We keep getting asked by university robotics groups for a small four-wheeled unmanned ground vehicle that arrives with its sensors fitted, so a PhD student can drive it out of the crate. I'd like us to make one, 200 a year. It works in corridors, yards and on rough grass, and must turn on the spot. With its sensors on, keep inside 700 long, 600 wide and 550 high, and under 35 kg so two people can lift it. Payload is 10 kg, counting the sensors and whatever carries them. 3 m/s on the level, 30 degrees uphill with the sensors aboard, 10 km on a charge. Fully loaded, it should take a 35 mm lump under any one wheel with all four still on the ground and driving, and the belly should always keep 70 mm off a flat floor.

It runs on 24 V and gives the sensors up to 120 W. It carries a 50 mm square lidar (four M3 on a 40 mm square) that must see all round, a 160 mm wide depth camera with one M6 in its foot, and an 11.6 inch VESA 75 monitor. Labs bolt on their own kit with M5 nuts for slot 6 aluminium profile, so it has to take those. Somebody will lean on the monitor; say 150 N. IP22. Stop pressed or power lost, it must pull up from full speed within 1.5 m on a dry level floor. A student should be able to lift off the sensor gear, or change a motor, with hand tools.

Aim for 4,500 euros in parts and assembly, sensors not counted. We have mills, lathes, saws, a press and an assembly bench, with the usual subcontractors around us: foundries, moulders, sheet metal, welding, forging, extrusion, printing, springs, coating and circuit boards.

**Design reasoning**

**Turning on the spot sets the torque**

I budget 23 kg for the chassis and 4.5 kg for the sensor deck, 27.5 kg in all. First tallies tend to grow, so I size the running gear for 40 kg, or 98 N a wheel.

Steered wheels would need four more actuators and room to swing. Driving the two sides at different speeds needs neither, but it drags the tyres sideways. With wheelbase and track almost equal (452 and 450 mm), about 0.7 of each wheel's grip must come from the motor. At a grip of 0.8 that is 0.71 × 0.8 × 98 N × 0.084 m = 4.7 N m. A longer wheelbase would need more.

The slope asks for about the same. At 30.5 kg and 30 degrees the pull is 150 N, or 12.6 N m at the wheels. With the centre of mass some 200 mm up, three quarters of the load is on the rear pair, so each rear wheel needs about 4.7 N m.

I therefore want 5 N m continuous and 10 N m peak. Wheels of 168 mm suit that. At 200 mm the turning torque rises to 5.6 N m, above the rating.

**A wheel that is its own motor**

Geared motors in the body would need a shaft with two joints to each moving wheel, eight joints in all. I put a gearless outer-rotor motor in each wheel instead: a bought stator 95 × 20 mm and a bought ring of 30 magnets. At 0.6 N m/A, 5 N m takes 8.3 A. At 3 m/s the wheel turns at 35.7 rad/s and the motor makes 21.4 V, which 24 V covers. A pack drained below about 21.7 V won't reach full speed.

Rim and covers are turned from 6061. Their bearing seats must run true, and turning gives that without a tool. The outer 6002 bearing locates the wheel between shoulders and circlips; the inner 6003 floats, so heat can't load one against the other.

The worst case for the axle is one wheel carrying the whole 40 kg while it skids: 392 N × 43 mm plus 314 N × 84 mm, or 43 N m. At its weakest section, 16.5 mm with a 7 mm bore and a flat, that gives about 112 MPa. Normalised C45 steel yields at about 305 MPa, so it takes that. The motor cable leaves through the bore.

A steel bar on the flat holds the axle in its upright. At 10 kN from two M5 screws it resists 10 kN × 4.3 mm = 43 N m, four times the peak torque. The stop without a brake, below, sets that size.

The tyre is solid natural rubber, so it can't puncture. It needs a mould; at 800 tyres a year I accept that.

**Keeping four wheels down**

With rigid axles, a 35 mm lump lifts a wheel and its drive is lost. A single swinging arm is cheap, but the wheel would lean by the full 25 degrees of swing and run on the edge of a 44 mm tread. Two equal arms, 137 mm between pivots and 70 mm apart, keep it upright. They give 46 mm of bump and 8 mm of droop from the standing height.

The price is scrub: each wheel moves out by 19 mm at full bump.

Peak torque pushes the tyre forward with 119 N at the ground. The lower pivot is 64.5 mm up, so the lower arm takes 229 N fore and aft and the upper one 110 N. The lower arm gets a cross brace. The upper stays open, and the shock passes through it.

The spring has 3 mm wire, a 23 mm mean diameter and nine coils: 81,500 × 3⁴ / (8 × 23³ × 9) = 7.5 N/mm, about 2.2 N/mm at the wheel. Damper and rod end are bought.

Arms and uprights are milled from bar. Cast or forged ones would be cheaper each, but every shape would need its own tool for 800 a year, and then machining at the pivots. The pivots run in plastic bushes on shoulder screws seated in steel inserts.

**A box between two plates**

The arms need accurate pivots and the batteries, boards and deck need a box. A welded frame would have to be machined after welding. A folded tub in 2 mm sheet has no depth for dowels or edge threads. I use two 10 mm bulkheads, laser-cut and then drilled and reamed in a jig. Pivot blocks sit on them with dowels, and an end plate ties each pair of blocks.

A folded 2 mm belly tray, an electronics shelf and two rails join the bulkheads. The rails are extruded with the slot 6 that the labs want, so the same pieces stiffen the body and carry the payload. Shells and lid are 1.5 mm sheet. The ribbed bumpers are routed from ABS, because 200 of each won't pay for a large injection mould.

The deck is mostly 2 mm sheet on an 8 mm base. Nose and tail are one and the same piece turned round, with VESA 75 holes; the tail carries the monitor. Both are screwed at top and bottom, and their cheek tips lap over the side frames. A push on the monitor goes into the top plate and its stays as well as the base. The lidar stands on a bridge at 420 mm, and its head starts at 457 mm, above the monitor's edge at about 426 mm.

The deck's base covers both body rails. So two 280 mm lengths of the same extrusion, their ledges milled off, lie along the deck's sides with the slot outward. Two M4 screws hold each one, through the side frame, to the cross bars. Its back is cut 3.5 mm deep at both ends to clear the cheek tips. The pair weighs 0.5 kg.

**Power, and stopping without a brake**

Four 150 W motors and 120 W of deck make 720 W, or 30 A. The battery is 24 V, 15 Ah. Its 360 Wh over 10 km equals a steady 130 N, electronics included.

The stop doesn't count on friction brakes. When the run line is dead, relays short the windings. Each wheel then brakes with 0.6² / 0.5 = 0.72 N m per rad/s, so at speed the tyres' grip sets the limit. At a grip of 0.6, the stop from 3 m/s takes 3² / (2 × 0.6 × 9.81) = 0.76 m, and about 3 cm more as the braking fades at the end.

The first jolt is hard: 0.72 × 35.7 = 26 N m on the axle, until the wheel slows. Over the 70 mm between the arms that is 370 N on each. With the tyre's pull at a grip of 0.8 added, the lower arm takes about 430 N fore and aft and the upper one 350 N, more than in driving. With two M4 screws, at 5 kN together, the axle's clamp would hold 22 N m by its bar and some 6 N m by friction in the bore. That is little to spare, so it has two M5 screws at 5 kN each: 10 kN × 4.3 mm = 43 N m by the bar alone. They bend the bar with up to about 350 MPa, so it is heat-treated steel, not aluminium. The clamp must still be tested. If the parking brake I ask for below bites during the jolt, it adds 8.3 N m, 34 in all, and 120 N on each arm.

Downhill, the motors feed current back. Two 6.8 ohm resistors on the bulkheads take 146 W each at 31.5 V. Together that is 40 kg coming down 30 degrees at 1.5 m/s. Thermostats cut them out at 70 °C; from 32.5 V the drivers brake by shorting the windings instead of feeding back.

Each motor cable is tied to its lower arm with a loop on either side of the tie, and plugs into the bulkhead. The 13 mm plug passes the 14 mm way through the upright.

**Building and opening it**

Wheels are built first, then each bulkhead with its arms, wheels and shocks. The tray joins the two ends. Battery, shelf, rails, bumpers, shells and lid follow. The deck is wired on the bench, located by two pins, and held by four M5 screws that a key reaches through holes in its shelves.

**Against the brief**

- Length: met, 620 mm. Width: met, 525 mm standing and 563 mm at full bump. Height: met, 470 mm, and 478 mm at full droop.
- Mass: to be weighed with the parking brakes. The budget is 27.5 kg, but a piece-by-piece tally comes nearer 30.5 kg without them. They may weigh 1 kg each: that makes 34.5 kg, only just under the limit, and with 5.5 kg beyond the deck the 40 kg of the sizing.
- Payload 10 kg: met by the sizing. With 10 kg on top of the deck, 30 degrees takes nearly 7 N m at the rear wheels, out of the peak rating.
- 3 m/s: met on the level above 21.7 V. Turning on the spot: met within the 10 N m peak. At a grip of 0.8 it takes 4.7 N m, just under the 5 rated; a grippier floor takes more.
- 30 degrees with sensors: to be tested. The sum above gives 4.7 N m at a rear wheel against 5 rated, before rolling losses. Parking brakes of 1 kg each would make it 5.3 N m, out of the peak rating; how long the motors can give that must be worked out from their heating.
- 10 km: to be tested with the parking brakes fitted, as they draw current all the way.
- 35 mm lump: met. The deck's 0.5 kg of side rails and 5.5 kg beyond the deck sink the body 7 mm, which leaves 39 mm of bump and 14 mm of droop. The four equal springs share the lump, so each wheel moves about 9 mm from its place.
- Belly clearance: met, 81 mm under the screw heads at full bump. The uprights and the outer ends of the lower arms hang lower, 57 mm above the ground beside the wheels.
- Stopping in 1.5 m: about 0.8 m by calculation, to be tested, with an eye on the axle clamps. Holding still on a slope is missed: at 40 kg on 30 degrees the rover creeps at 0.4 to 0.5 m/s. It must be chocked until each wheel has a spring-applied parking brake that closes when the run line is dead, at full speed too. The downhill pair can bear nearly all of 196 N × 0.084 m = 16.5 N m, so each brake must hold 8.3 N m; their room, mass, current and cost have to be worked out.
- IP22: missed on the deck, to be tested on the body. Gaskets, bay floors and foam grommets serve it; the arm pivots are unsealed. The deck is open: its top plate has a window above the computer, whose sockets aren't sealed. It needs a cover, which isn't in the model yet; by the masses above, it must weigh less than 0.5 kg.
- 120 W for sensors: met. A 5 A outlet would give 120 W at 24 V but 108 W at 21.7 V, and the converters lose some of that. Router, monitor, computer, lidar and camera take 29 W. Socket, plug, leads and fuse carry 10 A: at 20 V, an almost empty pack, that is 200 W, enough even if the converters lose a third. Four drivers at 12.5 A and 2 A of logic would leave only 8 A of the pack's 60 A, so I limit each driver to 11 A. Then drivers, logic and outlet draw 56 A at most, which leaves 4 A for the parking brakes. The wheels keep their 10 N m peak up to 1 m/s.
- Lidar, camera and monitor interfaces: met, with holes for four M3 on a 40 mm square, one M6, and four M4 on a 75 mm square. The lidar's view: met, its head starts 31 mm above the monitor's edge.
- Slot 6 for the labs' kit: met, the slots are 6.2 mm wide. With the deck off, the body's rails take it. With the deck on, its base covers them, and the rails on its sides take the kit; their 0.5 kg counts against the payload.
- 150 N on the monitor: to be tested.
- Hand-tool service: met as drawn, and the parking brakes must keep it so. The deck has four screws and one plug. A wheel has two clamp screws, a plug and a cable tie to cut.
- 4,500 euros: not costed. Bought parts, machining and assembly must be priced before release. Bar and sheet parts, repeated pieces and, jigs apart, only two dedicated tools, the tyre mould and the rail die, serve it.

I haven't drawn the parking brakes and the deck's cover in the model below yet, and they hold up its release.

design.py (build123d, millimetres) builds the pieces and their assembly, and ends with product, the parts list, where each made piece names the folder of its shop programs. Part 1 of 4:

FILE: design.py
"""Four-wheel skid-steer research rover with hub motors, double wishbones and a sensor deck.

x points to the rover's left, y rearward, z up. Wheel pieces are drawn about their axle, z outward.
"""

from functools import cache
from math import atan2, cos, degrees, dist, hypot, radians, sin, sqrt, tan

from build123d import *


# ---------------------------------------------------------------- stance
WHEELBASE = 452
TRACK = 450
TYRE_R, TYRE_W = 84, 44
INNER_PIVOT, OUTER_PIVOT = 45, 160  # from the middle, across
LOWER_PIVOT_Z, PIVOT_SPACING = 138.5, 70
ARM_DROP = 74  # from inner to outer pivot, as the rover stands under its deck
ARM_SWING, ARM_DROOP = 21, 4  # degrees up and down: 46 and 8 mm at the wheel
ARM_L = hypot(OUTER_PIVOT - INNER_PIVOT, ARM_DROP)
ARM_SLOPE = degrees(atan2(ARM_DROP, OUTER_PIVOT - INNER_PIVOT))
AXLE_Y = WHEELBASE / 2

# ---------------------------------------------------------------- hub motor
CROWN_R, SHOULDER_R = 75, 4.5
TREAD_REPEATS, GROOVE_W, GROOVE_DEPTH = 16, 1.3, 1.3
TREAD_WAVES = [(4, 11, 5.5, 10.5), (10.5, 17, 6.5, 10)]  # across at the neck and at the bulb; along, where the slant starts and ends
SIPE_L, SIPE_IN, SIPE_OUT = 8, 4, 16.5
POCKETS, POCKET_IN, POCKET_OUT, POCKET_W = 45, 68.5, 75, 6.4
RIM_R, RIM_W = 64, 36
TYRE_STRETCH = 3  # the moulded bore is so much smaller than the rim, a side: it grips with 30 N m
RIM_TAPER, TYRE_LEAD_IN = (2.8, 5), 1.2  # the tyre starts on a taper at the rim's outer end: a side and along
RING_R, RING_W = 54, 24  # magnet ring
RING_STOP_R = 53
MAGNETS, MAGNET_IN, MAGNET_OUT, MAGNET_W = 30, 48, 51, 9.4
SLOTS, STATOR_R, STATOR_BORE_R, STACK = 27, 47.5, 27, 20
YOKE_R, SHOE_R, TOOTH_W, SLOT_GAP, COIL_H = 32, 45, 4.6, 2.4, 28
COVER_R, COVER_T, COVER_SCREW_R, COVER_SCREWS = 66, 3, 58.5, 6
SPIGOT_H, SPIGOT_PLAY = 2, 0.05
DOME_R, DOME_TOP, RECESS_R, RECESS_FLOOR = 53, 34.5, 31.5, 26.5
COVER_POCKET_R, COVER_POCKET_W, COVER_POCKET_ARC, COVER_POCKET_TOP = 42, 13, 36, 30
CAP_R, CAP_TOP, CAP_T, CAP_SCREW_R, CAP_SCREWS = 22, 37.5, 2, 26.5, 3
DIMPLE_R, DIMPLE_DEPTH, BUTTON_DOWN = 11.5, 3, 1  # a V groove round a sunk button
CAP_ROOM_R, CAP_ROOM_TOP = 19.5, 33
DISH_R, DISH_Z, HUB_R, HUB_END = 50, -25, 23, -41
DISH_FLOOR = -22.5  # inside: it passes the Hall board's socket by 2
OUTER_BEARING, INNER_BEARING, SEAL = (15, 32, 9), (17, 35, 10), (17, 30, 7)  # 6002 C3, 6003 C3, lip seal: bore, outside, width
OUTER_BEARING_Z, INNER_BEARING_Z, SEAL_Z = 16, -32.5, -40
BEARING_PRESS, JOURNAL_PLAY = 0.02, 0.012  # N7 seats for the rings that turn, g6 journals for those that stand
BEARING_FLOAT = 0.5  # the outer bearing alone locates the wheel; the inner one stands so far off the axle's collar
CIRCLIP_T, CIRCLIP_GROOVE, CIRCLIP_BACK, CIRCLIP_LUG, CIRCLIP_GAP = 1, (14.3, 1.1), 2.2, 3.6, 3.3  # DIN 471 15 x 1
BORE_CLIP_T, BORE_CLIP_GROOVE, BORE_CLIP_BACK, BORE_CLIP_LUG, BORE_CLIP_GAP = 1.2, (33.7, 1.3), 3.2, 5.4, 6.6  # DIN 472 32 x 1.2
SEAT_HUB_R, SEAT_HUB_Z = 21, 12  # the outer cover's hub reaches so far in, and holds that ring's groove
STATOR_PRESS, CARRIER_PRESS = 0.07, 0.06  # the carrier stays tight on the axle in a hot motor
STATOR_PIN, STATOR_PIN_Z, STATOR_PIN_OUT = (3, 8), 6.5, 1.5  # it holds a tooth in line with the middle Hall sensor
AXLE_BORE, AXLE_END_D, AXLE_COLLAR_D, CARRIER_SEAT_D, ENCODER_SEAT_D = 7, 16.5, 21, 17, 12
AXLE_PLAY = 0.04  # in the upright's bore, until the clamp takes it up
AXLE_IN, AXLE_SHOULDER, AXLE_OUT = -64, -43, 31.5
AXLE_FLAT, AXLE_FLAT_Z, AXLE_FLAT_L = 7, -48.5, 10.2
CLAMP, CLAMP_SCREW_X, CLAMP_GAP = (36, 10, 10), 13, 0.5
WIRE_HOLE_D, WIRE_HOLE_Z, WIRE_BUSH_BORE, WIRE_BUSH_L = 6, -14, 5.2, 6.5
KEY_W, KEY_L, KEY_Z, KEY_SINK, KEYWAY_TOP = 5, 12, 1, 3, 10.8  # DIN 6885 A 5 x 5 x 12
CARRIER_IN, CARRIER_WEB, CARRIER_ROOM_R, CARRIER_LIP_R = -16, -8, 20, 29
CARRIER_VENTS, CARRIER_VENT_R, CARRIER_VENT_D = 6, 15.5, 7
HALL_IN, HALL_OUT, HALL_ARC, HALL_SCREW_R, HALL_SCREW_ANGLE, HALL_PLUG_R = 20, 47.4, 76, 24, 22, 27  # it passes through the magnets
READER_D, READER_Z, READER_PRESS, DISC_T = 30, 28, 0.09, 0.6
LEAD_SLOT_W, READER_SOCKET = 5, (10.5, 3)  # across the axle's end; the socket's reach and depth, for a JST SH plug
WHEEL_TURN = {(-1, -1): 107, (1, -1): 65, (-1, 1): 30, (1, 1): 0}

# ---------------------------------------------------------------- suspension
ARM_W, ARM_T, FORK_W, LUG_W = 64, 15, 47.2, 45
BUSH_BORE, BUSH_D, BUSH_L, BUSH_FLANGE_D, BUSH_FLANGE_T, BUSH_PRESS = 6, 8, 8, 12, 1, 0.06
PIVOT_HEAD_D, PIVOT_HEAD_H, PIVOT_THREAD_L, PIVOT_SHORT, PIVOT_LONG = 8, 3, 9.5, 20, 90
INSERT_D, INSERT_L, INSERT_PRESS, INSERT_SINK_D, INSERT_SUNK = 9, 21, 0.05, 11, 0.2  # a steel seat for each pivot screw; its press holds the screw's tightening
PIVOT_PILOT, PIVOT_PILOT_D = 10, 6.03  # the shoulder enters its insert so far
BLOCK_BORE, PIVOT_WAY_D = 6.03, 6.6  # the block alone guides a long pivot screw; end plate and bulkhead insert stand clear of it
FORK_DEPTH, CROSS_BAR, CORNER_R = 12, 8, 3.5
WEB_FROM, WEB_TO, WEB_T = 99, 118, 5
BRACE_AT, BRACE_RUN, BRACE_W = 60, 18, 9  # the cross of the lower arm: middle, half its run, and a bar's width along the arm
UPRIGHT_T, UPRIGHT_END, UPRIGHT_BEVEL, BOSS_D = 22, 7.5, 6, 38
CABLE_POCKET_D, CABLE_POCKET_DEPTH, PLUG_WAY_D = 26, 10.5, 14  # behind the axle: room for the cable's bend, and a way for its plug
BLOCK_HALF, BLOCK_SCREW_X, BLOCK_DOWEL_X, BLOCK_WALL = 35.5, 30, 15, 16
END_PLATE_Y, END_PLATE_T, END_PLATE_HALF, END_PLATE_MARGIN = 259, 8, 52, 9
WAIST_HALF, WAIST_H, WAIST_RAMP = 35, 29, 8.5
SHOCK_ON_ARM, SHOCK_ASIDE, SHOCK_HOLE = 112.5, 11.6, 5.1  # the lower eye: along the arm, and from its middle toward the end plate
SHOCK_TOP = (74, 216, 226)
SHOCK_LEAN, SHOCK_TILT = (-2.5, 12.5), (-0.4, 1.7)  # degrees that the shock swings on its upper ball, across and along
BALL_D, BALL_W, BALL_NECK, EYE_D, EYE_W = 11.1, 14, 8, 16, 5
DAMPER_D, DAMPER_CAP_D, DAMPER_CAP, DAMPER_END, DAMPER_BORE, ROD_D = 19, 22, (11, 23), 98, 16, 5
COLLAR_D, COLLAR_FROM, COLLAR_TO, SEAT_D, SEAT_UP, SEAT_T = 30, 30, 40, 27, 26, 5
SPRING_D, SPRING_WIRE, SPRING_COILS, SPRING_FREE = 26, 3, 9, 108.5
BUFFER_D, REBOUND_T = 13, 3
BRACKET_T, BRACKET_W, BRACKET_SCREW_X = 14, 36, 11

# ---------------------------------------------------------------- body
SHEET, SKIN = 2, 1.5  # every bend has an inner radius of one thickness
BODY_HALF, BODY_END, BODY_TOP, CREASE_Z, UNDERCUT = 190, 181, 271, 227, 39
BELLY_HALF, BELLY_CREASE_Z, FLOOR_HALF, FLOOR_Z = 128, 162, 84, 129
BULKHEAD_T = 10
NOSE_Y, FASCIA_LAND, FASCIA_R, FASCIA_BOTTOM, FASCIA_BEVEL = 290, 2, 12, 218, 9
FASCIA_BACK_Y, FASCIA_FOOT_X, FASCIA_FOOT_L = 268, 160, 12
RIBS, RIB_PITCH, RIB_FIRST_Z, RIB_GROOVE_W, RIB_GROOVE_DEPTH = 7, 6, 230, 1.5, 1.5
RIB_RUN_OUT_R = 12.5  # the grooves beside the lamp run out along the cutter's rim
BAY_FLOOR_Z, BAY_LEDGE, BAY_PLAY, BAY_SEAL_H = 236, 4, 0.3, 6  # a floor shuts the room behind each fascia off from the wheels
LIP_HALF, LIP_W = 72, 2.5
RECESS_Y = 276
LAMP_Z, LAMP_RECESS, LENS, LAMP_SLOT, LAMP_SCREW_X = 252, (137, 19), (100, 11, 3), (94, 7), 73
PANEL_Z, PANEL_RECESS, PANEL_CORNER, PANEL_SCREW = 252, (148, 34), 6.5, (69.5, 10)  # the recess is open above, for a palm and the deck's lead
PANEL_SUNK, PANEL_WALL = 28, 14  # stop button and deck plug end inside the bumper; the wall behind the panel takes a blow
PANEL_WINDOW, PANEL_WINDOW_X, STOP_WINDOW = (49.5, 27), 41.25, (22, 22)  # through that wall
STOP_X, POWER_X, GAUGE_X, CHARGE_X, EXPANSION_X = 0, -30, 31, -55, 55
GAUGE, GAUGE_UP, TAIL_LAMP, TAIL_LAMP_UP = (22, 10), -6, (22, 6), 8
LID_SCREW_X, LID_NOSE_SCREW, SHELL_SCREW_DOWN, SILL_SCREW_X = 177, (79, 273.5), 7, 141
AERIAL_Y, AERIAL_DOWN, AERIAL_D = 147, 20, 8
SOCKET_AT, SOCKET_HOLE, SOCKET_OUT = (16, 180), 16.4, 9.5  # the motors' sockets
MOTOR_PLUG, MOTOR_PLUG_NOSE = (13, 26), (10, 7)  # across and long: it passes inner bearing, seal and upright
PLUG_OUTLET = (12, 21)  # of an angle plug: aside, and out from a 2 mm panel's back
MOTOR_CABLE_D, TIE_ON_ARM, TIE = 6, 33, (3.6, 1.2)
HARNESS_WINDOW, HARNESS_Z, HARNESS_SQUEEZE, HARNESS_T, HARNESS_SLIT = (100, 20), 252, 1, 6, 0.3
TWIN_D, TWIN_PITCH, JACKET_D = 1.6, 2.5, 4.5  # the leads to the lamp and the rear panel
RAIL_X, RAIL_W, RAIL_TOP, RAIL_SCREW_DOWN, RAIL_SCREW_X = 87, 20, 273, 15, 5
RAIL_LEDGE, RAIL_PLAY, GASKET_W = (6.5, 2), 0.5, 6
T_SLOT, T_SLOT_LIP, T_SLOT_W, T_SLOT_DEPTH = 6.2, 3, 11, 9.2  # slot 6 of aluminium profile systems
DECK_PIN, DECK_PIN_DEPTH = (5, 20), 5  # two pins under the deck drop into the floors of the slots
BATTERY, BATTERY_PLAY = (120, 200, 70), 1
FOAM_T, FOAM_SET = 3, 2  # pads and gaskets, free and squeezed
STRAP_W, STRAP_FOOT_X, STRAP_SCREW, STRAP_TAB = 150, 81, (73, 55), (70, 25)
SHELF_TOP, SHELF_HALF, SHELF_EAR, SHELF_FLANGE = 216, 152, (102, 125.5), 41  # the ears: from and to, across
SHELF_SCREW = (119.5, 183)
PCB, STANDOFF_L, PCB_HOLE_IN = 1.6, 6, 4
DRIVER, DRIVER_AT, DRIVER_OVERHANG = (76, 126), (105, 122), 18  # its outer end stands beyond its screws and the shelf
DRIVER_PLUGS = {"motor": (0, 52), "supply": (25, 53), "bus": (-25, 51.6)}
CONTROLLER, CONTROLLER_Y = (78, 70), -64
CONTROLLER_PLUGS, BUS_PLUG = {"power": (0, 24), "receiver": (-20, 28), "lamp": (0, -29)}, (33, 12)
POWER, POWER_Y, POWER_PROPS = (140, 100), 28, [(-13, 46), (-17, -46)]
POWER_PLUGS, DRIVE_PLUG, BRAKE_PLUG = {"battery": (0, 41), "controller": (0, -42)}, (63, 22), (54, -42)
DRIVE_FUSE_AT, FUSE_PEG_D = (17, 24), 2.4
REAR_PLUGS_X, REAR_PLUGS_Y = {"charge": 41, "power": 31, "stop": 22, "tail": -22, "gauge": -31, "expansion": -41}, 39
RESISTOR, RESISTOR_FOOT, RESISTOR_PITCH, RESISTOR_LUG, RESISTOR_AT = (25, 38, 12), 2, 30, (6.4, 7.5), (67, 174)  # SOT-227
THERMOSTAT_X, THERMOSTAT_EAR, THERMOSTAT_TAB_X, BRAKE_GROMMET_X = 91, 0.7, 6, 95
LAMP_BOARD = (154, 16)
HEAT_PAD, HEAT_PAD_Y = (56, 22, 4.5), -4  # squeezed to 4
RECEIVER, RECEIVER_AT = (26, 46, 14), (-115, 40)
SHELF_GROMMET_Y, MOTOR_RISER, BATTERY_RISER_Y = 125, (8, 132), 117

# ---------------------------------------------------------------- deck
BASE, BASE_CORNER, BASE_WINDOW, BASE_SCREW_Y = (252, 356, 8), 5, (140, 224), 92
BASE_BAY, KEY_HOLE_D, LOWER_SHELF_SCREW_X = (100, 300), 9.5, 100  # the window's ends; the holes over the rails' screws
BAR_Y, BAR_T, BAR_EAR_TOP, BAR_SCREW_X = 127, 12, 302, 60
SIDE_X, SIDE_BOTTOM, SIDE_KNEE, SIDE_TOP_X, SIDE_SCREW_Z = 137, 285, 310, 98, 294
SIDE_HALF_LENGTHS = (149, 141, 122)  # at the bottom, the knee and the top
SIDE_WINDOW = (301.5, 85, 333, 74)  # height and half length, below and above
DECK_RAIL, DECK_RAIL_KEY_D = (140, 129, 3.5), 8  # half its length, where the steps in its back start, and their depth; the way for a side screw's head
SIDE_FLANGE_X, SIDE_FLANGE_SCREW = 78, (87, 73)
LOWER_SHELF_Z, LOWER_SHELF, POST_L, POST_AT = 298, (240, 266), 50, (72, 108)
UPPER_SHELF = (198, 244)
NOSE_TOP, NOSE_TOP_Y, NOSE_HALF, NOSE_LEAN, NOSE_L = 381, 150, 52, 39, 108
NOSE_FLANGE_Y, NOSE_SCREW, NOSE_BOTTOM = 131, (42, 140), 287
TONGUE_Y, TONGUE_HALF, TONGUE_SCREW = 159, 24, (14, 168)
CHEEK_SWEEP, CHEEK_L, CHEEK_TIP, CHEEK_WINDOW = 30, 101, 23, (22, 27.5, 78, 10)
CHEEK_TAB = (8, 23)  # the corner of the tab at a cheek's tip: down the fold from its middle, and back from it
VESA, VESA_DOWN = 75, 46  # VESA 75
TOP_PLATE, TOP_PLATE_WINDOW = (100, 290, 5), (60, 150)
STAY_X, STAY_YS = 45.5, (-36, 106)
TOWER_TOP, TOWER_HALF, TOWER_HALF_L, TOWER_X, TOWER_KNEE = 420, 52, 55.5, 99, 364.5
TOWER_LEG, TOWER_NOTCH, TOWER_WINDOW = (43, 64), 10, (10, 33, 43, 38)
TOWER_FOOT_X = 82
LIDAR_BASE, LIDAR_STEPS, LIDAR_SCREW = (50, 19, 6), ((43, 37), (39, 50)), 20
CAMERA, CAMERA_Y, CAMERA_Z, CAMERA_FOOT = (160, 40, 30), -112, 404, (44, 28)
CAMERA_WINDOWS, CAMERA_DOTS = (-37.5, 10, 35), ((-63, 0), (65, 0), (-23, 4), (-23, -4))
MONITOR, MONITOR_PAD, MONITOR_BEVEL, MONITOR_VENT = (300, 186, 9), (90, 4), 2, (136, 1.5)
SCREEN, SCREEN_PLAY = (276, 160, 0.6), 1.2  # the recess for the front glass, and its room a side
HUB, HUB_AT = (32, 120, 10), (-100, 8)
ROUTER, ROUTER_AT = (90, 140, 30), (21, 10)  # 60 from the hub's sockets
ADAPTER, ADAPTER_AT = (70, 36, 18), (10, 104)
COMPUTER, COMPUTER_AT = (84, 100, 20), (0, 64)
BIG_CONVERTER, BIG_CONVERTER_AT = (84, 60, 20), (0, -72)
SMALL_CONVERTER, SMALL_CONVERTER_AT = (64, 36, 16), (0, -16)
UPPER_GROMMETS = [(62, -2), (-62, 80), (62, -80)]
PORT_PITCH, INLETS = 19, {HUB: ((0, -1), 0, 5), ROUTER: ((0, -1), 15, 12), COMPUTER: ((-1, 0), -24, 6)}  # wall, along it and up

# ---------------------------------------------------------------- standard parts
PITCH = {3: 0.5, 4: 0.7, 5: 0.8, 6: 1}
CLEARANCE = {3: 3.4, 4: 4.5, 5: 5.5, 6: 6.6}
CLINCH = {3: (4.2, 6.3, 1.5), 4: (5.4, 7.9, 2)}  # shank, body, height
HEADS = {  # diameter, height, key
    "ISO4762": {3: (5.5, 3, 2.5), 4: (7, 4, 3), 5: (8.5, 5, 4)},
    "ISO7380": {3: (5.7, 1.65, 2), 4: (7.6, 2.2, 2.5), 6: (10.5, 3.3, 4)},
    "ISO10642": {4: (8.96, 2.48, 2.5)},
}
SHELF_GROMMET, DECK_GROMMET = (35, 28, 42), (25, 19, 31)  # hole, bore, flange; the deck's let a USB-A or RJ45 plug through
USB_A, RJ45, DC_PLUG = ((12, 4.5, 12), (16, 8, 28)), ((11.7, 8, 14), (14, 11, 22)), ((5.5, 9.5), (9, 25))  # nose and grip
SERVO_PLUGS = ((13, 5.5, 5),)
PILOT = 2.2  # for 2.9 tapping screws
DOWEL_PRESS = 0.02
BIMETAL_THERMOSTAT_CAP = 17  # cap's brim
BIMETAL_THERMOSTAT_CAP_H = 4.5  # top of the cap's collar
BIMETAL_THERMOSTAT_BODY = 15  # body diameter
BIMETAL_THERMOSTAT_BODY_H = 11  # top of the body
BIMETAL_THERMOSTAT_TOP = 20  # top of the tabs
BIMETAL_THERMOSTAT_TAB = 6.3  # tab width
BIMETAL_THERMOSTAT_TAB_T = 0.8  # tab thickness
BIMETAL_THERMOSTAT_PITCH = 24  # between the screws
BIMETAL_THERMOSTAT_HOLE = 3.4  # screw hole
BIMETAL_THERMOSTAT_LONG = 32  # length over the bracket

# ---------------------------------------------------------------- sizes that follow
UP, DOWN = (Align.CENTER, Align.CENTER, Align.MIN), (Align.CENTER, Align.CENTER, Align.MAX)
SIGNS = (-1, 1)
CORNERS = list(WHEEL_TURN)
RIM_HALF = RIM_W / 2
COVER_FACE = RIM_HALF + COVER_T
OUTER_JOURNAL_R, INNER_JOURNAL_R = ((bearing[0] - JOURNAL_PLAY) / 2 for bearing in (OUTER_BEARING, INNER_BEARING))
OUTER_SEAT_R, INNER_SEAT_R = ((bearing[1] - BEARING_PRESS) / 2 for bearing in (OUTER_BEARING, INNER_BEARING))
UPRIGHT_Z = OUTER_PIVOT - TRACK / 2  # the upright's middle along the axle
UPRIGHT_LOW = LOWER_PIVOT_Z - ARM_DROP - TYRE_R  # its lower pivot, from the axle
BOSS_TOP = AXLE_SHOULDER - UPRIGHT_Z
CIRCLIP_Z = OUTER_BEARING_Z + OUTER_BEARING[2]
PANEL_Y = NOSE_Y - PANEL_SUNK - SHEET
REAR_BACK_Y = PANEL_Y - PANEL_WALL
BULKHEAD_IN = BODY_END - BULKHEAD_T
BULKHEAD_Y = BODY_END - BULKHEAD_T / 2
LID_Z = BODY_TOP - SKIN
SILL_Z = CREASE_Z - UNDERCUT
BATTERY_Z = FLOOR_Z + SHEET + FOAM_SET
STRAP_TOP = BATTERY_Z + BATTERY[2] + FOAM_SET + SHEET
BOARD_Z = SHELF_TOP - SHEET + STANDOFF_L
BASE_TOP = RAIL_TOP + BASE[2]
UPPER_SHELF_Z = LOWER_SHELF_Z + SHEET + POST_L
TOP_PLATE_Z = NOSE_TOP - SHEET - TOP_PLATE[2]
STAY_L, STAY_SPOTS = TOP_PLATE_Z - UPPER_SHELF_Z - SHEET, [(s * STAY_X, y) for y in STAY_YS for s in SIGNS]


def shock_eye(swing):
    """The lower eye of the rear left shock, with the arm swung up by so many degrees."""
    slope = radians(ARM_SLOPE - swing)
    return (INNER_PIVOT + SHOCK_ON_ARM * cos(slope), AXLE_Y + SHOCK_ASIDE, LOWER_PIVOT_Z - SHOCK_ON_ARM * sin(slope))


SHOCK_L = dist(SHOCK_TOP, shock_eye(0))
STROKE, SAG = SHOCK_L - dist(SHOCK_TOP, shock_eye(ARM_SWING)), dist(SHOCK_TOP, shock_eye(-ARM_DROOP)) - SHOCK_L
SEAT_Z = SHOCK_L - SEAT_UP
SPRING_L = SEAT_Z - COLLAR_TO
BRACKET_L = SHOCK_TOP[1] - BALL_W / 2 - BODY_END


# ================================================================ drawing aids
def bevelled(points):
    """Corners (x, y, -c) become two corners with a chamfer c between them; (x, y, r) keeps its radius."""
    out = []
    for before, here, after in zip(points[-1:] + points[:-1], points, points[1:] + points[:1]):
        if len(here) > 2 and here[2] < 0:
            for other in (before, after):
                share = -here[2] / dist(here[:2], other[:2])
                out.append(tuple(a + (b - a) * share for a, b in zip(here[:2], other[:2])))
        else:
            out.append(here)
    return out


def shape(points):
    """A face from its corners."""
    points = bevelled(list(points))
    face = Face(Wire.make_polygon([p[:2] for p in points]))
    for radius in sorted({p[2] for p in points if len(p) > 2}):
        spots = [p[:2] for p in points if p[2:] == (radius,)]
        face = face.fillet_2d(radius, [v for v in face.vertices() if any(dist(s, (v.X, v.Y)) < 1e-6 for s in spots)])
    return face if face.normal_at().Z > 0 else -face


def mirrored_x(half):
    return half + [(-p[0], *p[1:]) for p in reversed(half) if p[0]]


def mirrored_y(half):
    return half + [(p[0], -p[1], *p[2:]) for p in reversed(half) if p[1]]


def oblong(w, h, r=0, x=0, y=0):
    return [(x + sx * w / 2, y + sy * h / 2, *([r] if r else [])) for sx, sy in ((1, -1), (1, 1), (-1, 1), (-1, -1))]


def four(x, y):
    return [(sx * x, sy * y) for sx, sy in CORNERS]


def polar(radius, angle):
    return radius * cos(radians(angle)), radius * sin(radians(angle))


def circle_of(radius, count, start=0):
    return [polar(radius, start + 360 * k / count) for k in range(count)]


def on(point, normal=(0, 0, 1)):
    """A place on a face, its z pointing out of the material."""
    return Plane(point, z_dir=normal).location


def level(spots, z, way=1):
    return [on((x, y, z), (0, 0, way)) for x, y in spots]


def lifted(places, height, flip=False):
    return [p * Location((0, 0, height), (180 * flip, 0, 0)) for p in places]


def holes(places, d, depth):
    with Locations(*places):
        Cylinder(d / 2, depth, align=DOWN, mode=Mode.SUBTRACT)


def tapped(places, d, depth):
    """A blind thread, its core drilled three pitches deeper."""
    holes(places, d - PITCH[d], depth + 3 * PITCH[d])
    holes(places, d, depth)


def countersunk(places, d, sink_d, depth):
    with Locations(*places):
        CounterSinkHole(d / 2, sink_d / 2, depth, counter_sink_angle=90)


def turned(profile):
    """Revolves corners (radius, z) about z."""
    with BuildSketch(Plane.XZ) as section:
        add(shape(profile))
    revolve(section.sketch, Axis.Z)


def plate(plane, outline, thickness, windows=(), bores=(), mode=Mode.ADD):
    """Extrudes an outline with windows and with bores (spots, diameter)."""
    with BuildSketch(plane) as face:
        add(shape(outline))
        for window in windows:
            add(shape(window), mode=Mode.SUBTRACT)
        for spots, d in bores:
            with Locations(*spots):
                Circle(d / 2, mode=Mode.SUBTRACT)
    extrude(face.sketch, thickness, dir=plane.z_dir, mode=mode)


def setback(angle, t=SHEET):
    """From the outer corner of a bend to where its radius starts."""
    return 2 * t * tan(radians(abs(angle)) / 2)


def fold(plane, at, heading, width, angle, t=SHEET):
    """Bends the sheet that lies on plane, at the edge whose middle is at. Gives the next flange's plane, y leading on."""
    edge = plane.location * Location((*at, 0), (0, 0, heading - 90))
    centre = Pos(0, 0, 2 * t if angle > 0 else -t)
    section = Face(Wire.make_polygon([(x, 0, z) for x, z in oblong(width, t, y=t / 2)])).moved(edge)
    hinge = Plane(edge * centre)
    revolve(section, Axis(hinge.origin, hinge.x_dir * (1 if angle > 0 else -1)), abs(angle))
    return Plane(edge * centre * Rot(angle, 0, 0) * centre.inverse())


def flange(width, length, r=0):
    return mirrored_x([(width / 2, 0), (width / 2, length, *([r] if r else []))])


def facing(y, way):
    """An upright plane at y that looks along way; its second axis is the height."""
    return Plane((0, y, 0), x_dir=(-way, 0, 0), z_dir=(0, way, 0))


# ================================================================ wheel
def tread_section(sunk=0):
    """Corners of the crowned tread from one sidewall to the other."""
    edge = TYRE_R - CROWN_R + sqrt((CROWN_R - sunk) ** 2 - (TYRE_W / 2) ** 2)
    return (edge, -TYRE_W / 2), (TYRE_R - sunk, 0), (edge, TYRE_W / 2)


@cache
def make_tyre():
    """Solid rubber tyre with wavy grooves and a ring of pockets through its sidewalls."""
    # The bore is drawn as moulded and the tread as fitted, though stretching swells it a little
    sector, half = 360 / TREAD_REPEATS, TYRE_R * tan(radians(180 / TREAD_REPEATS)) + 1
    low, crown, high = tread_section()
    seat = [(COVER_R + 0.1, TYRE_W / 2), (COVER_R + 0.1, RIM_HALF),
            (RIM_R - TYRE_STRETCH + TYRE_LEAD_IN, RIM_HALF), (RIM_R - TYRE_STRETCH, RIM_HALF - TYRE_LEAD_IN)]
    start = Plane.XZ.rotated((0, 0, -sector / 2))
    with BuildPart() as grooves:
        with BuildSketch(Plane.YZ.offset(POCKET_OUT)):
            for side in SIGNS:
                for neck, bulb, begin, end in TREAD_WAVES:
                    run = [(-half, bulb), (-end, bulb), (-begin, neck), (begin, neck), (end, bulb), (half, bulb)]
                    shift = GROOVE_W / 2 * tan(atan2(bulb - neck, end - begin) / 2)
                    walls = [[(t - way * shift * (1 if t > 0 else -1), side * (z + way * GROOVE_W / 2)) for t, z in run] for way in SIGNS]
                    add(shape(walls[0] + walls[1][::-1]))
                with Locations((0, side * SIPE_OUT)):
                    Rectangle(SIPE_L, GROOVE_W)
                with Locations((half - 1, side * SIPE_IN), (1 - half, side * SIPE_IN)):
                    Rectangle(SIPE_L, GROOVE_W)
        extrude(amount=TYRE_R - POCKET_OUT + 1)
        with BuildSketch(Plane.XZ.rotated((0, 0, -sector))):
            with BuildLine():
                floor = ThreePointArc(*tread_section(GROOVE_DEPTH))
                Polyline(floor @ 1, (0, TYRE_W / 2), (0, -TYRE_W / 2), floor @ 0)
            make_face()
        revolve(axis=Axis.Z, revolution_arc=2 * sector, mode=Mode.SUBTRACT)
    with BuildPart() as repeat:
        with BuildSketch(start) as section:
            with BuildLine():
                ThreePointArc(low, crown, high)
                Polyline(high, *mirrored_y(seat), low)
            make_face()
            fillet(section.vertices().sort_by(Axis.X)[-2:], SHOULDER_R)
        revolve(axis=Axis.Z, revolution_arc=sector)
        add(grooves.part, mode=Mode.SUBTRACT)
    with BuildPart() as tyre:
        with PolarLocations(0, TREAD_REPEATS):
            add(repeat.part)
        with BuildSketch():
            with PolarLocations((POCKET_IN + POCKET_OUT) / 2, POCKETS, start_angle=2):
                Rectangle(POCKET_OUT - POCKET_IN, POCKET_W)
        extrude(amount=TYRE_W, both=True, mode=Mode.SUBTRACT)
    return tyre.part


COVER_SCREW_SPOTS = circle_of(COVER_SCREW_R, COVER_SCREWS)
CAP_SCREW_SPOTS = circle_of(CAP_SCREW_R, CAP_SCREWS)
RIM_TAPS = level(COVER_SCREW_SPOTS, RIM_HALF) + level(COVER_SCREW_SPOTS, -RIM_HALF, -1)
RIM_TAP_DEPTH = 9
RIM_PROFILE = [
    (RIM_R, -RIM_HALF, -0.8), (RIM_R, RIM_HALF - RIM_TAPER[1]), (RIM_R - RIM_TAPER[0], RIM_HALF), (RING_STOP_R, RIM_HALF, -0.4),
    (RING_STOP_R, RING_W / 2), (RING_R, RING_W / 2), (RING_R, -RIM_HALF, -0.4),
]


@cache
def make_rim():
    """The rotor housing: tyre seat outside, the magnet ring against a step inside."""
    with BuildPart() as rim:
        turned(RIM_PROFILE)
        tapped(RIM_TAPS, 3, RIM_TAP_DEPTH)
    return rim.part


BORE_CLIP_Z = OUTER_BEARING_Z - BORE_CLIP_GROOVE[1]
COVER_GROOVE = [(OUTER_SEAT_R, OUTER_BEARING_Z), (BORE_CLIP_GROOVE[0] / 2, OUTER_BEARING_Z), (BORE_CLIP_GROOVE[0] / 2, BORE_CLIP_Z), (OUTER_SEAT_R, BORE_CLIP_Z)]
OUTER_COVER_PROFILE = [
    *COVER_GROOVE, (OUTER_SEAT_R, SEAT_HUB_Z, -0.5), (SEAT_HUB_R, SEAT_HUB_Z, -0.4), (SEAT_HUB_R, RIM_HALF - SPIGOT_H, 1),
    (RING_STOP_R - SPIGOT_PLAY, RIM_HALF - SPIGOT_H, -0.4),
    (RING_STOP_R - SPIGOT_PLAY, RIM_HALF), (COVER_R, RIM_HALF), (COVER_R, COVER_FACE, -0.6), (DOME_R + 1, COVER_FACE, 1),
    (DOME_R, DOME_TOP, -3), (RECESS_R, DOME_TOP, -2.5), (RECESS_R, RECESS_FLOOR), (OUTER_BEARING[1] / 2 - 2, RECESS_FLOOR),
    (OUTER_BEARING[1] / 2 - 2, CIRCLIP_Z), (OUTER_SEAT_R, CIRCLIP_Z),
]


@cache
def make_outer_cover():
    """Stepped cover; it holds the outer bearing between a shoulder and a bore circlip. Six pockets inside leave ribs."""
    with BuildPart() as cover:
        turned(OUTER_COVER_PROFILE)
        with BuildSketch(Plane.XY.offset(COVER_POCKET_TOP)):
            with PolarLocations(0, COVER_SCREWS):
                SlotArc(Edge.make_circle(COVER_POCKET_R, start_angle=-COVER_POCKET_ARC / 2, end_angle=COVER_POCKET_ARC / 2), COVER_POCKET_W)
        extrude(amount=-COVER_POCKET_TOP, mode=Mode.SUBTRACT)
        holes(level(COVER_SCREW_SPOTS, COVER_FACE), CLEARANCE[3], COVER_T)
        holes(level(CAP_SCREW_SPOTS, RECESS_FLOOR), 3, RECESS_FLOOR)
    return cover.part


INNER_COVER_PROFILE = [
    (DISH_R, SPIGOT_H - RIM_HALF), (RING_R - SPIGOT_PLAY, SPIGOT_H - RIM_HALF, -0.4), (RING_R - SPIGOT_PLAY, -RIM_HALF),
    (COVER_R, -RIM_HALF), (COVER_R, -COVER_FACE, -0.6), (DISH_R + 4, -COVER_FACE), (DISH_R, DISH_Z), (HUB_R, DISH_Z, 2),
    (HUB_R, HUB_END, -1.5), (SEAL[1] / 2 - 3, HUB_END), (SEAL[1] / 2 - 3, SEAL_Z), (SEAL[1] / 2, SEAL_Z),
    (SEAL[1] / 2, INNER_BEARING_Z, -0.4), (INNER_SEAT_R, INNER_BEARING_Z), (INNER_SEAT_R, DISH_FLOOR, -0.5), (DISH_R, DISH_FLOOR, -1.5),
]


@cache
def make_inner_cover():
    """Dished cover with the inner bearing and the lip seal."""
    with BuildPart() as cover:
        turned(INNER_COVER_PROFILE)
        holes(level(COVER_SCREW_SPOTS, -RIM_HALF), CLEARANCE[3], COVER_T)
    return cover.part


BUTTON_R = DIMPLE_R - 2 * DIMPLE_DEPTH + BUTTON_DOWN
CAP_PROFILE = [
    (0, CAP_ROOM_TOP), (CAP_ROOM_R, CAP_ROOM_TOP), (CAP_ROOM_R, RECESS_FLOOR, -0.4), (RECESS_R - 0.05, RECESS_FLOOR, -0.6),
    (RECESS_R - 0.05, RECESS_FLOOR + CAP_T), (CAP_R, RECESS_FLOOR + CAP_T), (CAP_R, CAP_TOP, 1.5), (DIMPLE_R, CAP_TOP),
    (DIMPLE_R - DIMPLE_DEPTH, CAP_TOP - DIMPLE_DEPTH), (BUTTON_R, CAP_TOP - BUTTON_DOWN), (0, CAP_TOP - BUTTON_DOWN),
]


@cache
def make_encoder_cap():
    """The centre boss: it carries the code disc and shuts the encoder in."""
    with BuildPart() as cap:
        turned(CAP_PROFILE)
        holes(level(CAP_SCREW_SPOTS, RECESS_FLOOR + CAP_T), CLEARANCE[3], CAP_T)
    return cap.part


AXLE_SEAT_R, CARRIER_SEAT_R = (AXLE_END_D - AXLE_PLAY) / 2, (CARRIER_SEAT_D + CARRIER_PRESS) / 2
AXLE_COLLAR_Z = INNER_BEARING_Z + INNER_BEARING[2] + BEARING_FLOAT
WIRE_HOLE_AT = on((0, AXLE_COLLAR_D / 2, WIRE_HOLE_Z), (0, 1, 0))
AXLE_GROOVE = [(OUTER_JOURNAL_R, CIRCLIP_Z), (CIRCLIP_GROOVE[0] / 2, CIRCLIP_Z),
               (CIRCLIP_GROOVE[0] / 2, CIRCLIP_Z + CIRCLIP_GROOVE[1]), (OUTER_JOURNAL_R, CIRCLIP_Z + CIRCLIP_GROOVE[1])]
AXLE_PROFILE = [
    (AXLE_BORE / 2, AXLE_IN, -0.3), (AXLE_SEAT_R, AXLE_IN, -0.5), (AXLE_SEAT_R, AXLE_SHOULDER), (INNER_JOURNAL_R, AXLE_SHOULDER + 1),
    (INNER_JOURNAL_R, AXLE_COLLAR_Z), (AXLE_COLLAR_D / 2, AXLE_COLLAR_Z, -0.3), (AXLE_COLLAR_D / 2, CARRIER_WEB, -0.3),
    (CARRIER_SEAT_R, CARRIER_WEB), (CARRIER_SEAT_R, OUTER_BEARING_Z, -0.3), (OUTER_JOURNAL_R, OUTER_BEARING_Z), *AXLE_GROOVE,
    (OUTER_JOURNAL_R, READER_Z, -0.5), (ENCODER_SEAT_D / 2, READER_Z), (ENCODER_SEAT_D / 2, AXLE_OUT, -0.4), (AXLE_BORE / 2, AXLE_OUT),
]


@cache
def make_axle():
    """Hollow axle; flat, wire hole and keyway all face up. The slot in its outer end keys the encoder's reader, and lets its lead out."""
    with BuildPart() as axle:
        turned(AXLE_PROFILE)
        with Locations((0, AXLE_FLAT, AXLE_FLAT_Z)):
            Box(AXLE_END_D, 2, AXLE_FLAT_L, align=(Align.CENTER, Align.MIN, Align.CENTER), mode=Mode.SUBTRACT)
        holes([WIRE_HOLE_AT], WIRE_HOLE_D, AXLE_COLLAR_D / 2 - 1)
        with BuildSketch(facing(CARRIER_SEAT_D / 2 - KEY_SINK, 1)):
            with Locations((0, KEY_Z)):
                SlotOverall(KEY_L, KEY_W, rotation=90)
        extrude(amount=KEY_W, mode=Mode.SUBTRACT)
        with BuildSketch(facing(0, 1)):
            with Locations((0, AXLE_OUT)):
                SlotOverall(2 * (AXLE_OUT - READER_Z), LEAD_SLOT_W, rotation=90)
        extrude(amount=ENCODER_SEAT_D, both=True, mode=Mode.SUBTRACT)
    return axle.part


@cache
def make_encoder_reader():
    """Pushed on the axle's end: a lug enters the slot at -y, and the socket faces the slot at +y."""
    high, (reach, deep), bore = AXLE_OUT - READER_Z, READER_SOCKET, (ENCODER_SEAT_D - READER_PRESS) / 2
    with BuildPart() as reader:
        turned([(bore, 0, -0.5), (READER_D / 2, 0), (READER_D / 2, high), (bore, high)])
        plate(facing(-bore - 1, 1), mirrored_x([(LEAD_SLOT_W / 2 - 0.03, 0.2, 2.3), (LEAD_SLOT_W / 2 - 0.03, high)]), 3)
        plate(Plane.XY.offset(high - deep), oblong(LEAD_SLOT_W, reach, y=reach / 2), deep, mode=Mode.SUBTRACT)
    return reader.part


@cache
def make_circlip():
    """As it sits in its groove, the gap at -y."""
    inner, lug_x = CIRCLIP_GROOVE[0] / 2, CIRCLIP_GAP
    with BuildPart() as clip:
        with BuildSketch():
            with Locations((0, 0.2 * CIRCLIP_BACK)):
                Circle(inner + 0.8 * CIRCLIP_BACK)
            Rectangle(3 * CIRCLIP_GAP, inner + CIRCLIP_LUG, align=(Align.CENTER, Align.MAX))
            Circle(inner + CIRCLIP_LUG, mode=Mode.INTERSECT)
            Circle(inner, mode=Mode.SUBTRACT)
            Rectangle(CIRCLIP_GAP, 2 * inner, align=(Align.CENTER, Align.MAX), mode=Mode.SUBTRACT)
            with Locations(*[(s * lug_x, -sqrt((inner + CIRCLIP_LUG / 2) ** 2 - lug_x ** 2)) for s in SIGNS]):
                Circle(0.85, mode=Mode.SUBTRACT)
        extrude(amount=CIRCLIP_T)
    return clip.part


@cache
def make_bore_circlip():
    """As it sits in its groove, the gap at -y."""
    outer, lug_x = BORE_CLIP_GROOVE[0] / 2, BORE_CLIP_GAP / 2 + 2.5
    with BuildPart() as clip:
        with BuildSketch():
            Circle(outer)
            with Locations((0, -0.2 * BORE_CLIP_BACK)):
                Circle(outer - 0.8 * BORE_CLIP_BACK, mode=Mode.SUBTRACT)
            Rectangle(2 * lug_x + 5, outer, align=(Align.CENTER, Align.MAX))
            Circle(outer, mode=Mode.INTERSECT)
            Circle(outer - BORE_CLIP_LUG, mode=Mode.SUBTRACT)
            Rectangle(BORE_CLIP_GAP, 2 * outer, align=(Align.CENTER, Align.MAX), mode=Mode.SUBTRACT)
            with Locations(*[(s * lug_x, -sqrt((outer - BORE_CLIP_LUG / 2) ** 2 - lug_x ** 2)) for s in SIGNS]):
                Circle(1.25, mode=Mode.SUBTRACT)
        extrude(amount=BORE_CLIP_T)
    return clip.part


HALL_SCREW_SPOTS = [polar(HALL_SCREW_R, 90 + s * HALL_SCREW_ANGLE) for s in SIGNS]
CARRIER_VENT_SPOTS = circle_of(CARRIER_VENT_R, CARRIER_VENTS)
CARRIER_TAP_DEPTH, STATOR_SEAT_R = 6, STATOR_BORE_R + STATOR_PRESS / 2
STATOR_PIN_AT, STATOR_PIN_DEPTH = on((0, STATOR_SEAT_R, STATOR_PIN_Z), (0, 1, 0)), STATOR_PIN[1] - STATOR_PIN_OUT
CARRIER_PROFILE = [
    (CARRIER_ROOM_R, CARRIER_IN), (CARRIER_LIP_R, CARRIER_IN, -0.4), (CARRIER_LIP_R, -STACK / 2), (STATOR_SEAT_R, -STACK / 2),
    (STATOR_SEAT_R, STACK / 2, -0.8), (CARRIER_SEAT_D / 2, STACK / 2), (CARRIER_SEAT_D / 2, CARRIER_WEB, -0.6), (CARRIER_ROOM_R, CARRIER_WEB),
]


@cache
def make_stator_carrier():
    with BuildPart() as carrier:
        turned(CARRIER_PROFILE)
        holes(level(CARRIER_VENT_SPOTS, STACK / 2), CARRIER_VENT_D, STACK / 2 - CARRIER_WEB)
        plate(Plane.XY.offset(CARRIER_WEB), oblong(KEY_W, KEYWAY_TOP, y=KEYWAY_TOP / 2), STACK, mode=Mode.SUBTRACT)
        tapped(level(HALL_SCREW_SPOTS, CARRIER_IN, -1), 3, CARRIER_TAP_DEPTH)
        holes([STATOR_PIN_AT], STATOR_PIN[0] - DOWEL_PRESS, STATOR_PIN_DEPTH + 1)
    return carrier.part


@cache
def make_hall_board():
    with BuildPart() as board:
        with BuildSketch(Plane.XZ.rotated((0, 0, 90 - HALL_ARC / 2))):
            add(shape([(HALL_IN, 0), (HALL_OUT, 0), (HALL_OUT, PCB), (HALL_IN, PCB)]))
        revolve(axis=Axis.Z, revolution_arc=HALL_ARC)
        holes(level(HALL_SCREW_SPOTS, PCB), 3.2, PCB)
    return board.part


@cache
def make_stator():
    """The pin's notch lies under the tooth at +y."""
    with BuildPart() as stator:
        with BuildSketch():
            Circle(STATOR_R)
            Circle(SHOE_R, mode=Mode.SUBTRACT)
            with PolarLocations(STATOR_R, SLOTS, start_angle=90 + 180 / SLOTS):
                Rectangle(8, SLOT_GAP, mode=Mode.SUBTRACT)
            with PolarLocations((YOKE_R + SHOE_R) / 2, SLOTS, start_angle=90):
                Rectangle(SHOE_R - YOKE_R + 2, TOOTH_W)
            Circle(YOKE_R)
            Circle(STATOR_BORE_R, mode=Mode.SUBTRACT)
        extrude(amount=STACK / 2, both=True)
        chamfer(stator.edges().filter_by(GeomType.CIRCLE).group_by(SortBy.RADIUS)[0], 0.5)
        plate(Plane.XY.offset(-STACK / 2), oblong(STATOR_PIN[0] + 0.03, 2 * STATOR_PIN_OUT + 0.6, y=STATOR_BORE_R), STACK, mode=Mode.SUBTRACT)
    return stator.part

@cache
def make_winding():
    with BuildPart() as coil:
        for radius in (YOKE_R + 0.5, SHOE_R - 0.6):
            with BuildSketch(Plane.YZ.offset(radius)):
                add(shape(oblong(2 * radius * tan(radians(180 / SLOTS)) - 0.4, COIL_H, -2.4)))
        loft(ruled=True)
        Box(2 * STATOR_R, TOOTH_W, STACK, mode=Mode.SUBTRACT)
    with BuildPart() as winding:
        with PolarLocations(0, SLOTS, start_angle=90):
            add(coil.part)
    return winding.part


@cache
def make_magnet_ring():
    with BuildPart() as ring:
        with BuildSketch():
            Circle(RING_R - 0.03)
            Circle(MAGNET_OUT, mode=Mode.SUBTRACT)
            with PolarLocations(MAGNET_IN + 2, MAGNETS):
                Rectangle(4, MAGNET_W)
        extrude(amount=RING_W / 2, both=True)
        chamfer(ring.edges().filter_by(GeomType.CIRCLE).group_by(SortBy.RADIUS)[-1], 0.5)
    return ring.part


@cache
def make_ring(bore, outside, width):
    with BuildPart() as ring:
        turned([(bore / 2, 0), (outside / 2, 0), (outside / 2, width), (bore / 2, width)])
    return ring.part


@cache
def make_bearing_ring(size, outer):
    """Deep-groove ball bearing; the outer ring carries balls and seals."""
    bore, outside, width = size
    split = (bore + 0.32 * (outside - bore)) / 2
    with BuildPart() as ring:
        if outer:
            turned([(split + 0.05, 0), (outside / 2, 0, -0.3), (outside / 2, width, -0.3), (split + 0.05, width)])
        else:
            turned([(bore / 2, 0, -0.3), (split, 0), (split, width), (bore / 2, width, -0.3)])
    return ring.part


@cache
def make_lip_seal():
    bore, outside, width = SEAL[0] / 2, SEAL[1] / 2 + 0.1, SEAL[2]  # its rubber skin is oversize
    with BuildPart() as seal:
        turned([(bore + 1, 0), (outside, 0), (outside, width, -0.4), (outside - 1.5, width), (outside - 1.5, 1.5), (bore + 2.5, 1.5),
                (bore + 2.5, width - 1), (bore + 1, width - 1), (bore, width - 2), (bore, width - 2.4), (bore + 1, 2)])
    return seal.part


@cache
def make_wire_grommet():
    """Lines the axle's wire hole; the flange's underside lies at z = 0."""
    bore, shank = WIRE_BUSH_BORE / 2, WIRE_HOLE_D / 2 + 0.02
    with BuildPart() as bush:
        turned([(bore, -WIRE_BUSH_L), (shank, -WIRE_BUSH_L, -0.2), (shank, 0), (shank + 0.8, 0), (shank + 0.8, 0.5), (bore, 0.5, 0.3)])
    return bush.part


@cache
def make_key():
    with BuildPart() as key:
        with BuildSketch():
            SlotOverall(KEY_L, KEY_W)
        extrude(amount=KEY_W)
        chamfer(key.edges().filter_by(Axis.Z, reverse=True), 0.3)
    return key.part


# ================================================================ suspension
FORK = FORK_W / 2
ARM_ENDS = [(-ARM_T / 2, ARM_W / 2), (-ARM_T / 2, FORK), (FORK_DEPTH, FORK, CORNER_R)]
BAY_FROM = FORK_DEPTH + CROSS_BAR
UPPER_ARM_OUTLINE = mirrored_y([(WEB_TO, FORK, CORNER_R), (ARM_L + ARM_T / 2, FORK), (ARM_L + ARM_T / 2, ARM_W / 2), *ARM_ENDS])
UPPER_ARM_WINDOW = oblong(WEB_FROM - BAY_FROM, FORK_W, CORNER_R, x=(WEB_FROM + BAY_FROM) / 2)
LOWER_ARM_OUTLINE = mirrored_y([
    (BRACE_AT + BRACE_W / 2, 0, 6), (BRACE_AT + BRACE_W / 2 + BRACE_RUN, FORK, CORNER_R),
    (ARM_L + ARM_T / 2, FORK), (ARM_L + ARM_T / 2, ARM_W / 2), *ARM_ENDS])
LOWER_ARM_WINDOWS = [
    mirrored_y([(BRACE_AT - BRACE_W / 2, 0, 6), (BRACE_AT - BRACE_W / 2 - BRACE_RUN, FORK, CORNER_R), (BAY_FROM, FORK, CORNER_R)]),
    *[[(BRACE_AT, s * FORK * BRACE_W / 2 / BRACE_RUN, CORNER_R), (BRACE_AT + BRACE_RUN - BRACE_W / 2, s * FORK, CORNER_R),
       (BRACE_AT - BRACE_RUN + BRACE_W / 2, s * FORK, CORNER_R)] for s in SIGNS]]


def round_and_bore_arm():
    """Rounds both ends of an arm about its pivots, and bores the seats of its four bushes."""
    with BuildSketch(Plane.XZ) as side:
        with Locations((ARM_L / 2, 0)):
            SlotCenterToCenter(ARM_L, ARM_T)
        with Locations((0, 0), (ARM_L, 0)):
            Circle(BUSH_D / 2, mode=Mode.SUBTRACT)
    extrude(side.sketch, ARM_W, both=True, mode=Mode.INTERSECT)


@cache
def make_upper_arm():
    """Open frame; the shock passes through its window. x runs from the inner pivot."""
    with BuildPart() as arm:
        plate(Plane.XY.offset(-ARM_T / 2), UPPER_ARM_OUTLINE, ARM_T, [UPPER_ARM_WINDOW])
        plate(Plane.XY.offset(-ARM_T / 2), oblong(ARM_L - BRACE_AT, FORK_W, x=(ARM_L + BRACE_AT) / 2), ARM_T - WEB_T, mode=Mode.SUBTRACT)
        round_and_bore_arm()
    return arm.part


@cache
def make_lower_arm():
    """Cross-braced frame; turned over, it serves the other side."""
    with BuildPart() as arm:
        plate(Plane.XY.offset(-ARM_T / 2), LOWER_ARM_OUTLINE, ARM_T, LOWER_ARM_WINDOWS)
        round_and_bore_arm()
        holes([on((SHOCK_ON_ARM, ARM_W / 2, 0), (0, 1, 0))], SHOCK_HOLE, ARM_W / 2)
    return arm.part


PIVOT_TAP_DEPTH = 11.5
UPRIGHT_SPAN = (UPRIGHT_LOW - UPRIGHT_END, UPRIGHT_LOW + PIVOT_SPACING + UPRIGHT_END)
UPRIGHT_PIVOTS = [on((s * LUG_W / 2, UPRIGHT_LOW + up, 0), (s, 0, 0)) for s in SIGNS for up in (0, PIVOT_SPACING)]
BOSS_FLAT, AXLE_DEPTH = AXLE_FLAT - CLAMP_GAP, AXLE_SHOULDER - AXLE_IN
CLAMP_TAPS, CLAMP_TAP_DEPTH = [on((s * CLAMP_SCREW_X, BOSS_FLAT, AXLE_FLAT_Z - UPRIGHT_Z), (0, 1, 0)) for s in SIGNS], 11
CLAMP_SCREWS = level([(s * CLAMP_SCREW_X, 0) for s in SIGNS], CLAMP[2])


def boss_section():
    """The upright's boss, cut away above for the clamp."""
    with BuildSketch() as section:
        Circle(BOSS_D / 2)
        with Locations((0, BOSS_FLAT)):
            Rectangle(BOSS_D, BOSS_D, align=(Align.CENTER, Align.MIN), mode=Mode.SUBTRACT)
    return section.sketch


@cache
def make_upright():
    """Holds the axle in a boss, against a lip; z runs outward along the axle, y up."""
    with BuildPart() as upright:
        side = oblong(UPRIGHT_SPAN[1] - UPRIGHT_SPAN[0], UPRIGHT_T, -UPRIGHT_BEVEL, x=sum(UPRIGHT_SPAN) / 2)
        plate(Plane.YZ.offset(-LUG_W / 2), side, LUG_W)
        extrude(boss_section(), BOSS_TOP)
        countersunk([on((0, 0, BOSS_TOP))], AXLE_END_D, AXLE_END_D + 1.2, AXLE_DEPTH)
        Hole(PLUG_WAY_D / 2)
        holes([on((0, 0, -UPRIGHT_T / 2), (0, 0, -1))], CABLE_POCKET_D, CABLE_POCKET_DEPTH)
        countersunk(UPRIGHT_PIVOTS, INSERT_D, INSERT_SINK_D, LUG_W)
        tapped(CLAMP_TAPS, 5, CLAMP_TAP_DEPTH)
    return upright.part


@cache
def make_axle_clamp():
    """Lies in the axle's flat, and two M5 press it down with 10 kN: that holds 43 N m, and keeps the axle in."""
    with BuildPart() as clamp:
        Box(*CLAMP, align=UP)
        holes(CLAMP_SCREWS, CLEARANCE[5], CLAMP[2])
    return clamp.part


INSERT_R, INSERT_HEAD_R = (INSERT_D + INSERT_PRESS) / 2, INSERT_SINK_D / 2 - 2 * INSERT_SUNK
INSERT_PROFILE, BULKHEAD_INSERT_PROFILE = ([
    (2.5, -INSERT_L), (INSERT_R, -INSERT_L, -0.5), (INSERT_R, INSERT_R - INSERT_SINK_D / 2), (INSERT_HEAD_R, -2 * INSERT_SUNK),
    (INSERT_HEAD_R, -INSERT_SUNK), (bore / 2, -INSERT_SUNK, -0.3), (bore / 2, -PIVOT_PILOT), (2.5, -PIVOT_PILOT),
] for bore in (PIVOT_PILOT_D, PIVOT_WAY_D))


@cache
def make_pivot_insert():
    """Pressed in under the face at z = 0. The pilot takes a pivot screw's bending, and its floor 4 N m of tightening on the M5 thread."""
    with BuildPart() as insert:
        turned(INSERT_PROFILE)
    return insert.part


@cache
def make_bulkhead_insert():
    """Seat and thread for a long pivot screw, whose shoulder has 0.3 of room all round in it."""
    with BuildPart() as insert:
        turned(BULKHEAD_INSERT_PROFILE)
    return insert.part


BLOCK_BACK, BLOCK_FRONT = BODY_END - AXLE_Y, END_PLATE_Y - AXLE_Y
BLOCK_OUTLINE = mirrored_x([
    (BLOCK_HALF, BLOCK_BACK), (BLOCK_HALF, -LUG_W / 2, CORNER_R), (INNER_PIVOT + ARM_T / 2, -LUG_W / 2),
    (INNER_PIVOT + ARM_T / 2, LUG_W / 2), (BLOCK_HALF, LUG_W / 2, CORNER_R), (BLOCK_HALF, BLOCK_FRONT)])
BLOCK_WINDOW = oblong(2 * BLOCK_SCREW_X - 14, BLOCK_FRONT - BLOCK_BACK - 2 * BLOCK_WALL + 6, 6, y=(BLOCK_FRONT + BLOCK_BACK) / 2 + 1)
BLOCK_PIVOTS, BLOCK_LEAD_IN_D = [on((s * INNER_PIVOT, LUG_W / 2, 0), (0, 1, 0)) for s in SIGNS], 7
BLOCK_TAPS = [on((s * BLOCK_SCREW_X, y, 0), (0, e, 0)) for s in SIGNS for y, e in ((BLOCK_BACK, -1), (BLOCK_FRONT, 1))]
BLOCK_DOWELS = [on((s * BLOCK_DOWEL_X, BLOCK_BACK, 0), (0, -1, 0)) for s in SIGNS]
PLATE_DOWEL = on((0, BLOCK_FRONT, 0), (0, 1, 0))
DOWEL_D, DOWEL_L, DOWEL_DEPTH = 4, 12, 8
DOWEL_PLAY, DIAMOND_LAND, DIAMOND_FLANK = 0.03, 0.8, 30  # in the bulkhead a round dowel locates the block and a diamond pin levels it
DIAMOND_PIN_AT = facing(BLOCK_BACK, -1).location * Pos(BLOCK_DOWEL_X, 0)


@cache
def make_pivot_block():
    """Spans from bulkhead to end plate; its two lugs lie in the forks of a pair of arms, and carry their long pivot screws."""
    with BuildPart() as block:
        plate(Plane.XY.offset(-ARM_T / 2), BLOCK_OUTLINE, ARM_T, [BLOCK_WINDOW])
        with Locations(*BLOCK_PIVOTS):
            CounterSinkHole(BLOCK_BORE / 2, BLOCK_LEAD_IN_D / 2, counter_sink_angle=90)
        tapped(BLOCK_TAPS, 5, PIVOT_TAP_DEPTH)
        holes([*BLOCK_DOWELS, PLATE_DOWEL], DOWEL_D - DOWEL_PRESS, DOWEL_DEPTH)
    return block.part


END_PLATE_OUTLINE = mirrored_x(mirrored_y([
    (END_PLATE_HALF, -PIVOT_SPACING / 2 - END_PLATE_MARGIN, 4), (END_PLATE_HALF, -WAIST_H / 2 - WAIST_RAMP, 4), (WAIST_HALF, -WAIST_H / 2, 6)]))
END_PLATE_PIVOTS, END_PLATE_SCREWS = four(INNER_PIVOT, PIVOT_SPACING / 2), four(BLOCK_SCREW_X, PIVOT_SPACING / 2)
PIVOT_SINK = END_PLATE_Y + END_PLATE_T - BODY_END - PIVOT_LONG + PIVOT_PILOT + 0.3  # the shoulder seats in its insert before the head touches
PIVOT_SINK_D, PIVOT_LEAD_IN_D, SCREW_SINK, SCREW_SINK_D = 8.6, 7.4, 5, 9.5
END_PLATE_DOWELS = [(0, s * PIVOT_SPACING / 2) for s in SIGNS]
DOWEL_SEAT, DOWEL_SEAT_LEAD_IN_D = (4.1, 5.5), 4.9  # blind, in the end plate's back
